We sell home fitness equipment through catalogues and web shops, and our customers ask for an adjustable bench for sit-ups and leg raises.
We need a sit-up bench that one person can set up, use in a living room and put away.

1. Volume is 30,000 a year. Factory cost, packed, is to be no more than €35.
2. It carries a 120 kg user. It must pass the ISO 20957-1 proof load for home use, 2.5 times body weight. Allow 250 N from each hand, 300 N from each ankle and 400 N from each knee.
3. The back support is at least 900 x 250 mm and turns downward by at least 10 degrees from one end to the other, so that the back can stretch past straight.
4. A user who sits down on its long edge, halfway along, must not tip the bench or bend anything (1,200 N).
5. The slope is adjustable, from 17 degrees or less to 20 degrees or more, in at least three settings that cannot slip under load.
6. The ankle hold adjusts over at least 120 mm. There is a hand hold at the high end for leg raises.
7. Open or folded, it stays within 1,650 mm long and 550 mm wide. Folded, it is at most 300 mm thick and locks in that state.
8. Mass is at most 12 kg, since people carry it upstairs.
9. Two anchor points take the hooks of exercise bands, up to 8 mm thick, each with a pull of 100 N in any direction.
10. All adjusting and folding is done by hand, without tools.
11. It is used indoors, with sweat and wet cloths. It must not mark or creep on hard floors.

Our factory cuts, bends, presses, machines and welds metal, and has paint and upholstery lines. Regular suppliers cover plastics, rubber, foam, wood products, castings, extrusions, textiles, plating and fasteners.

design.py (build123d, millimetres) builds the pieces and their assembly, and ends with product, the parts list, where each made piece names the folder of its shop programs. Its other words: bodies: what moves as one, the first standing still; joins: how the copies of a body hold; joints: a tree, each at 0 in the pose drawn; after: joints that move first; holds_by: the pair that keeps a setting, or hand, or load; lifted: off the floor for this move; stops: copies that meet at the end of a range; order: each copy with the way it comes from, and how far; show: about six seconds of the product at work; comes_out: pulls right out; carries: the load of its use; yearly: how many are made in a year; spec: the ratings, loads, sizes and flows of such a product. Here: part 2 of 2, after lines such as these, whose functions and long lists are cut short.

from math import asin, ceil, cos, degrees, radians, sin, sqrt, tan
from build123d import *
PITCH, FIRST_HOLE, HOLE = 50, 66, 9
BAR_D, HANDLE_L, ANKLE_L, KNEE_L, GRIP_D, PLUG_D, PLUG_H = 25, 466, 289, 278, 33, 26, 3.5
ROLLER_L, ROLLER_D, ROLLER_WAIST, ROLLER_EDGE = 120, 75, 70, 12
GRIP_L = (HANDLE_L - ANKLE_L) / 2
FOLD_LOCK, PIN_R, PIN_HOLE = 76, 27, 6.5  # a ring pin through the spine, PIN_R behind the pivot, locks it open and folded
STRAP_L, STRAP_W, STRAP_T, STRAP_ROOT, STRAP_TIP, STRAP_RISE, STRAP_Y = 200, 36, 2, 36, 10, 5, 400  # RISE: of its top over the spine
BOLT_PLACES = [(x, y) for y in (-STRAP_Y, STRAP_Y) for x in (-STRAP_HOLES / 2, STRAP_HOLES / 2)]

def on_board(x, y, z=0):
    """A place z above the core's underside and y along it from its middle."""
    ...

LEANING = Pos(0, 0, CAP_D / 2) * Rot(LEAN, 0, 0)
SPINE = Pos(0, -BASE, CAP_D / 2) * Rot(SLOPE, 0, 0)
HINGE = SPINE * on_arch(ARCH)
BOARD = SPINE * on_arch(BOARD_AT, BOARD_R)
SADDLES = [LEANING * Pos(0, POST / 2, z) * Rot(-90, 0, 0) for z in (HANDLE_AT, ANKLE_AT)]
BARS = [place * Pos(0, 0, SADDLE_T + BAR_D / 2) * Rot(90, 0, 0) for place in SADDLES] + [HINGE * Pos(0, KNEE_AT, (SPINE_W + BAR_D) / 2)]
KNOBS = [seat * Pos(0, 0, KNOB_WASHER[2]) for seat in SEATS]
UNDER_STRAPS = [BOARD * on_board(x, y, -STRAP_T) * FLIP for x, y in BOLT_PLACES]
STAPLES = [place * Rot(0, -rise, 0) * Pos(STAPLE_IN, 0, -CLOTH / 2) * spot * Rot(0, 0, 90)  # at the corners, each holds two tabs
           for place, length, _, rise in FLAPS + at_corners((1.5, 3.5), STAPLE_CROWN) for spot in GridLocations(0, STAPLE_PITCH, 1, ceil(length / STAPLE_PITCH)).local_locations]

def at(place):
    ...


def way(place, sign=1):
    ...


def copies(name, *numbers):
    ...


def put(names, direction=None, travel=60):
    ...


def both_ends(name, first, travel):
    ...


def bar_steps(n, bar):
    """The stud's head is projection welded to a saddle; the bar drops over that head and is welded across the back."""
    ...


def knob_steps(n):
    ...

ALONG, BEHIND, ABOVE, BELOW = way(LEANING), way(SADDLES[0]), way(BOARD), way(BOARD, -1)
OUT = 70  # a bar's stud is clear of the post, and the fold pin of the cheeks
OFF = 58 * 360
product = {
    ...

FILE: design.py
    "order": [
        put(["Spine-1"]), put(["Nose tube-1"], way(HINGE * Rot(-90, 0, 0))),  # the nose is machined and the pin's hole drilled before the rest is welded on
        put(["Rear tube-1"], way(SPINE * Rot(90, 0, 0))), put(["Knee bar-1"], way(HINGE)),
        put(["Hinge stud-1"], way(HINGE, -1), 70), *[put([f"Strap-{n}"], way(BOARD * on_board(0, (n - 2) * STRAP_Y))) for n in (1, 2, 3)],
        *both_ends("Foot cap", 3, 40),  # each weldment is powder coated before anything else goes on it
        *both_ends("Pivot bush", 1, 20), put(["Pivot sleeve-1"], [1, 0, 0]),
        {"group": "post", "steps": [put(["Post-1"]), put(["Hinge bracket-1"], way(SADDLES[0], -1), 80)]},
        put(["@post"], way(HINGE), 500),
        *both_ends("Pivot washer", 1, 20), put(["Pivot bolt-1"], [-1, 0, 0], 80),
        put(["Fold pin-1", "Pin ring-1"], [1, 0, 0], OUT), put(["Lock nut-1"], [1, 0, 0], 30),  # the nut is tightened with the pin in
        *[{"group": f"knob {n}", "steps": [put([f"Knob insert-{n}"]), put([f"Knob-{n}"], way(KNOBS[n - 1]))]} for n in (1, 2, 3)],
        *knob_steps(3),
        {"group": "cover", "steps": [put(["Side band-1"]), put(["Edge trim-1"], BELOW), put(["Cover-1"], ABOVE)]},
        {"group": "board", "steps": [
            put(["Core-1"]), *[put([f"Tee nut-{n}"], way(BOARD * on_board(*p)), 20) for n, p in enumerate(BOLT_PLACES, 1)],
            put(["Padding-1"], ABOVE), put(["@cover"], ABOVE, 100),
            *[put([f"Staple-{n}"], way(BOARD * place, -1), 15) for n, place in enumerate(STAPLES, 1)]]},
        put(["@board"], ABOVE, 100),
        *[put([f"{name}-{n}"], way(place), 30) for name in ("Board washer", "Spring washer", "Board bolt") for n, place in enumerate(UNDER_STRAPS, 1)],
        *both_ends("Roller", 5, 130), *both_ends("Bar plug", 5, 20),
        {"group": "leg", "steps": [put(["Front tube-1"]), put(["Leg-1", *copies("Band loop", 1, 2)], ALONG), *both_ends("Foot cap", 1, 40)]},
        put(["Guide bush-1"], way(LEANING, -1)), put(["@leg"], way(LEANING, -1), 320), put(["Stop screw-1"], [1, 0, 0], 20),
        put(["Leg slider-1"], ALONG, 200), put(["Post cap-1"], ALONG),  # with the leg pushed right in, the slider seats in sight, 58 down the post
        {"group": "ankle bar", "steps": [*bar_steps(2, "Ankle bar-1"), *both_ends("Roller", 3, 130), *both_ends("Bar plug", 3, 20)]},
        put(["@ankle bar"], BEHIND, 80), *knob_steps(2),
        {"group": "handlebar", "steps": [*bar_steps(1, "Handlebar-1"), *both_ends("Roller", 1, 220), *both_ends("Grip", 1, 100), *both_ends("Bar plug", 1, 20)]},
        put(["@handlebar"], BEHIND, 80), *knob_steps(1),
    ],
    "show": [
        {"move": {"ankle knob": OFF}, "seconds": 0.7}, {"move": {"ankle bar": OUT}, "seconds": 0.5},
        {"move": {"height": 2 * PITCH}, "seconds": 0.7}, {"move": {"height": -2 * PITCH}, "seconds": 1},
        {"move": {"ankle bar": 0}, "seconds": 0.5}, {"move": {"ankle knob": 0, "hinge knob": OFF, "fold pin": OUT}, "seconds": 0.7},
        {"move": {"fold": FOLD_LOCK}, "seconds": 1.4}, {"move": {"fold pin": 0}, "seconds": 0.5},
    ],
    "carries": [{"on": ["Cover-1"], "newtons": 1200}],
    "spec": {"size": [None, 1400, None], "loads": [  # what each hand, ankle and knee of a 120 kg user puts on its bar
        {"on": "Handlebar-1", "newtons": 250, "way": [0, -1, 0], "at": at(BARS[0] * Pos((HANDLE_L - GRIP_L) / 2, 0, 0))},
        {"on": "Ankle bar-1", "newtons": 300, "way": ALONG, "at": at(BARS[1] * Pos((ANKLE_L - ROLLER_L) / 2, 0, 0))},
        {"on": "Knee bar-1", "newtons": 400, "way": [0, 0, -1], "at": at(BARS[2] * Pos((KNEE_L - ROLLER_L) / 2, 0, 0))}]},
}
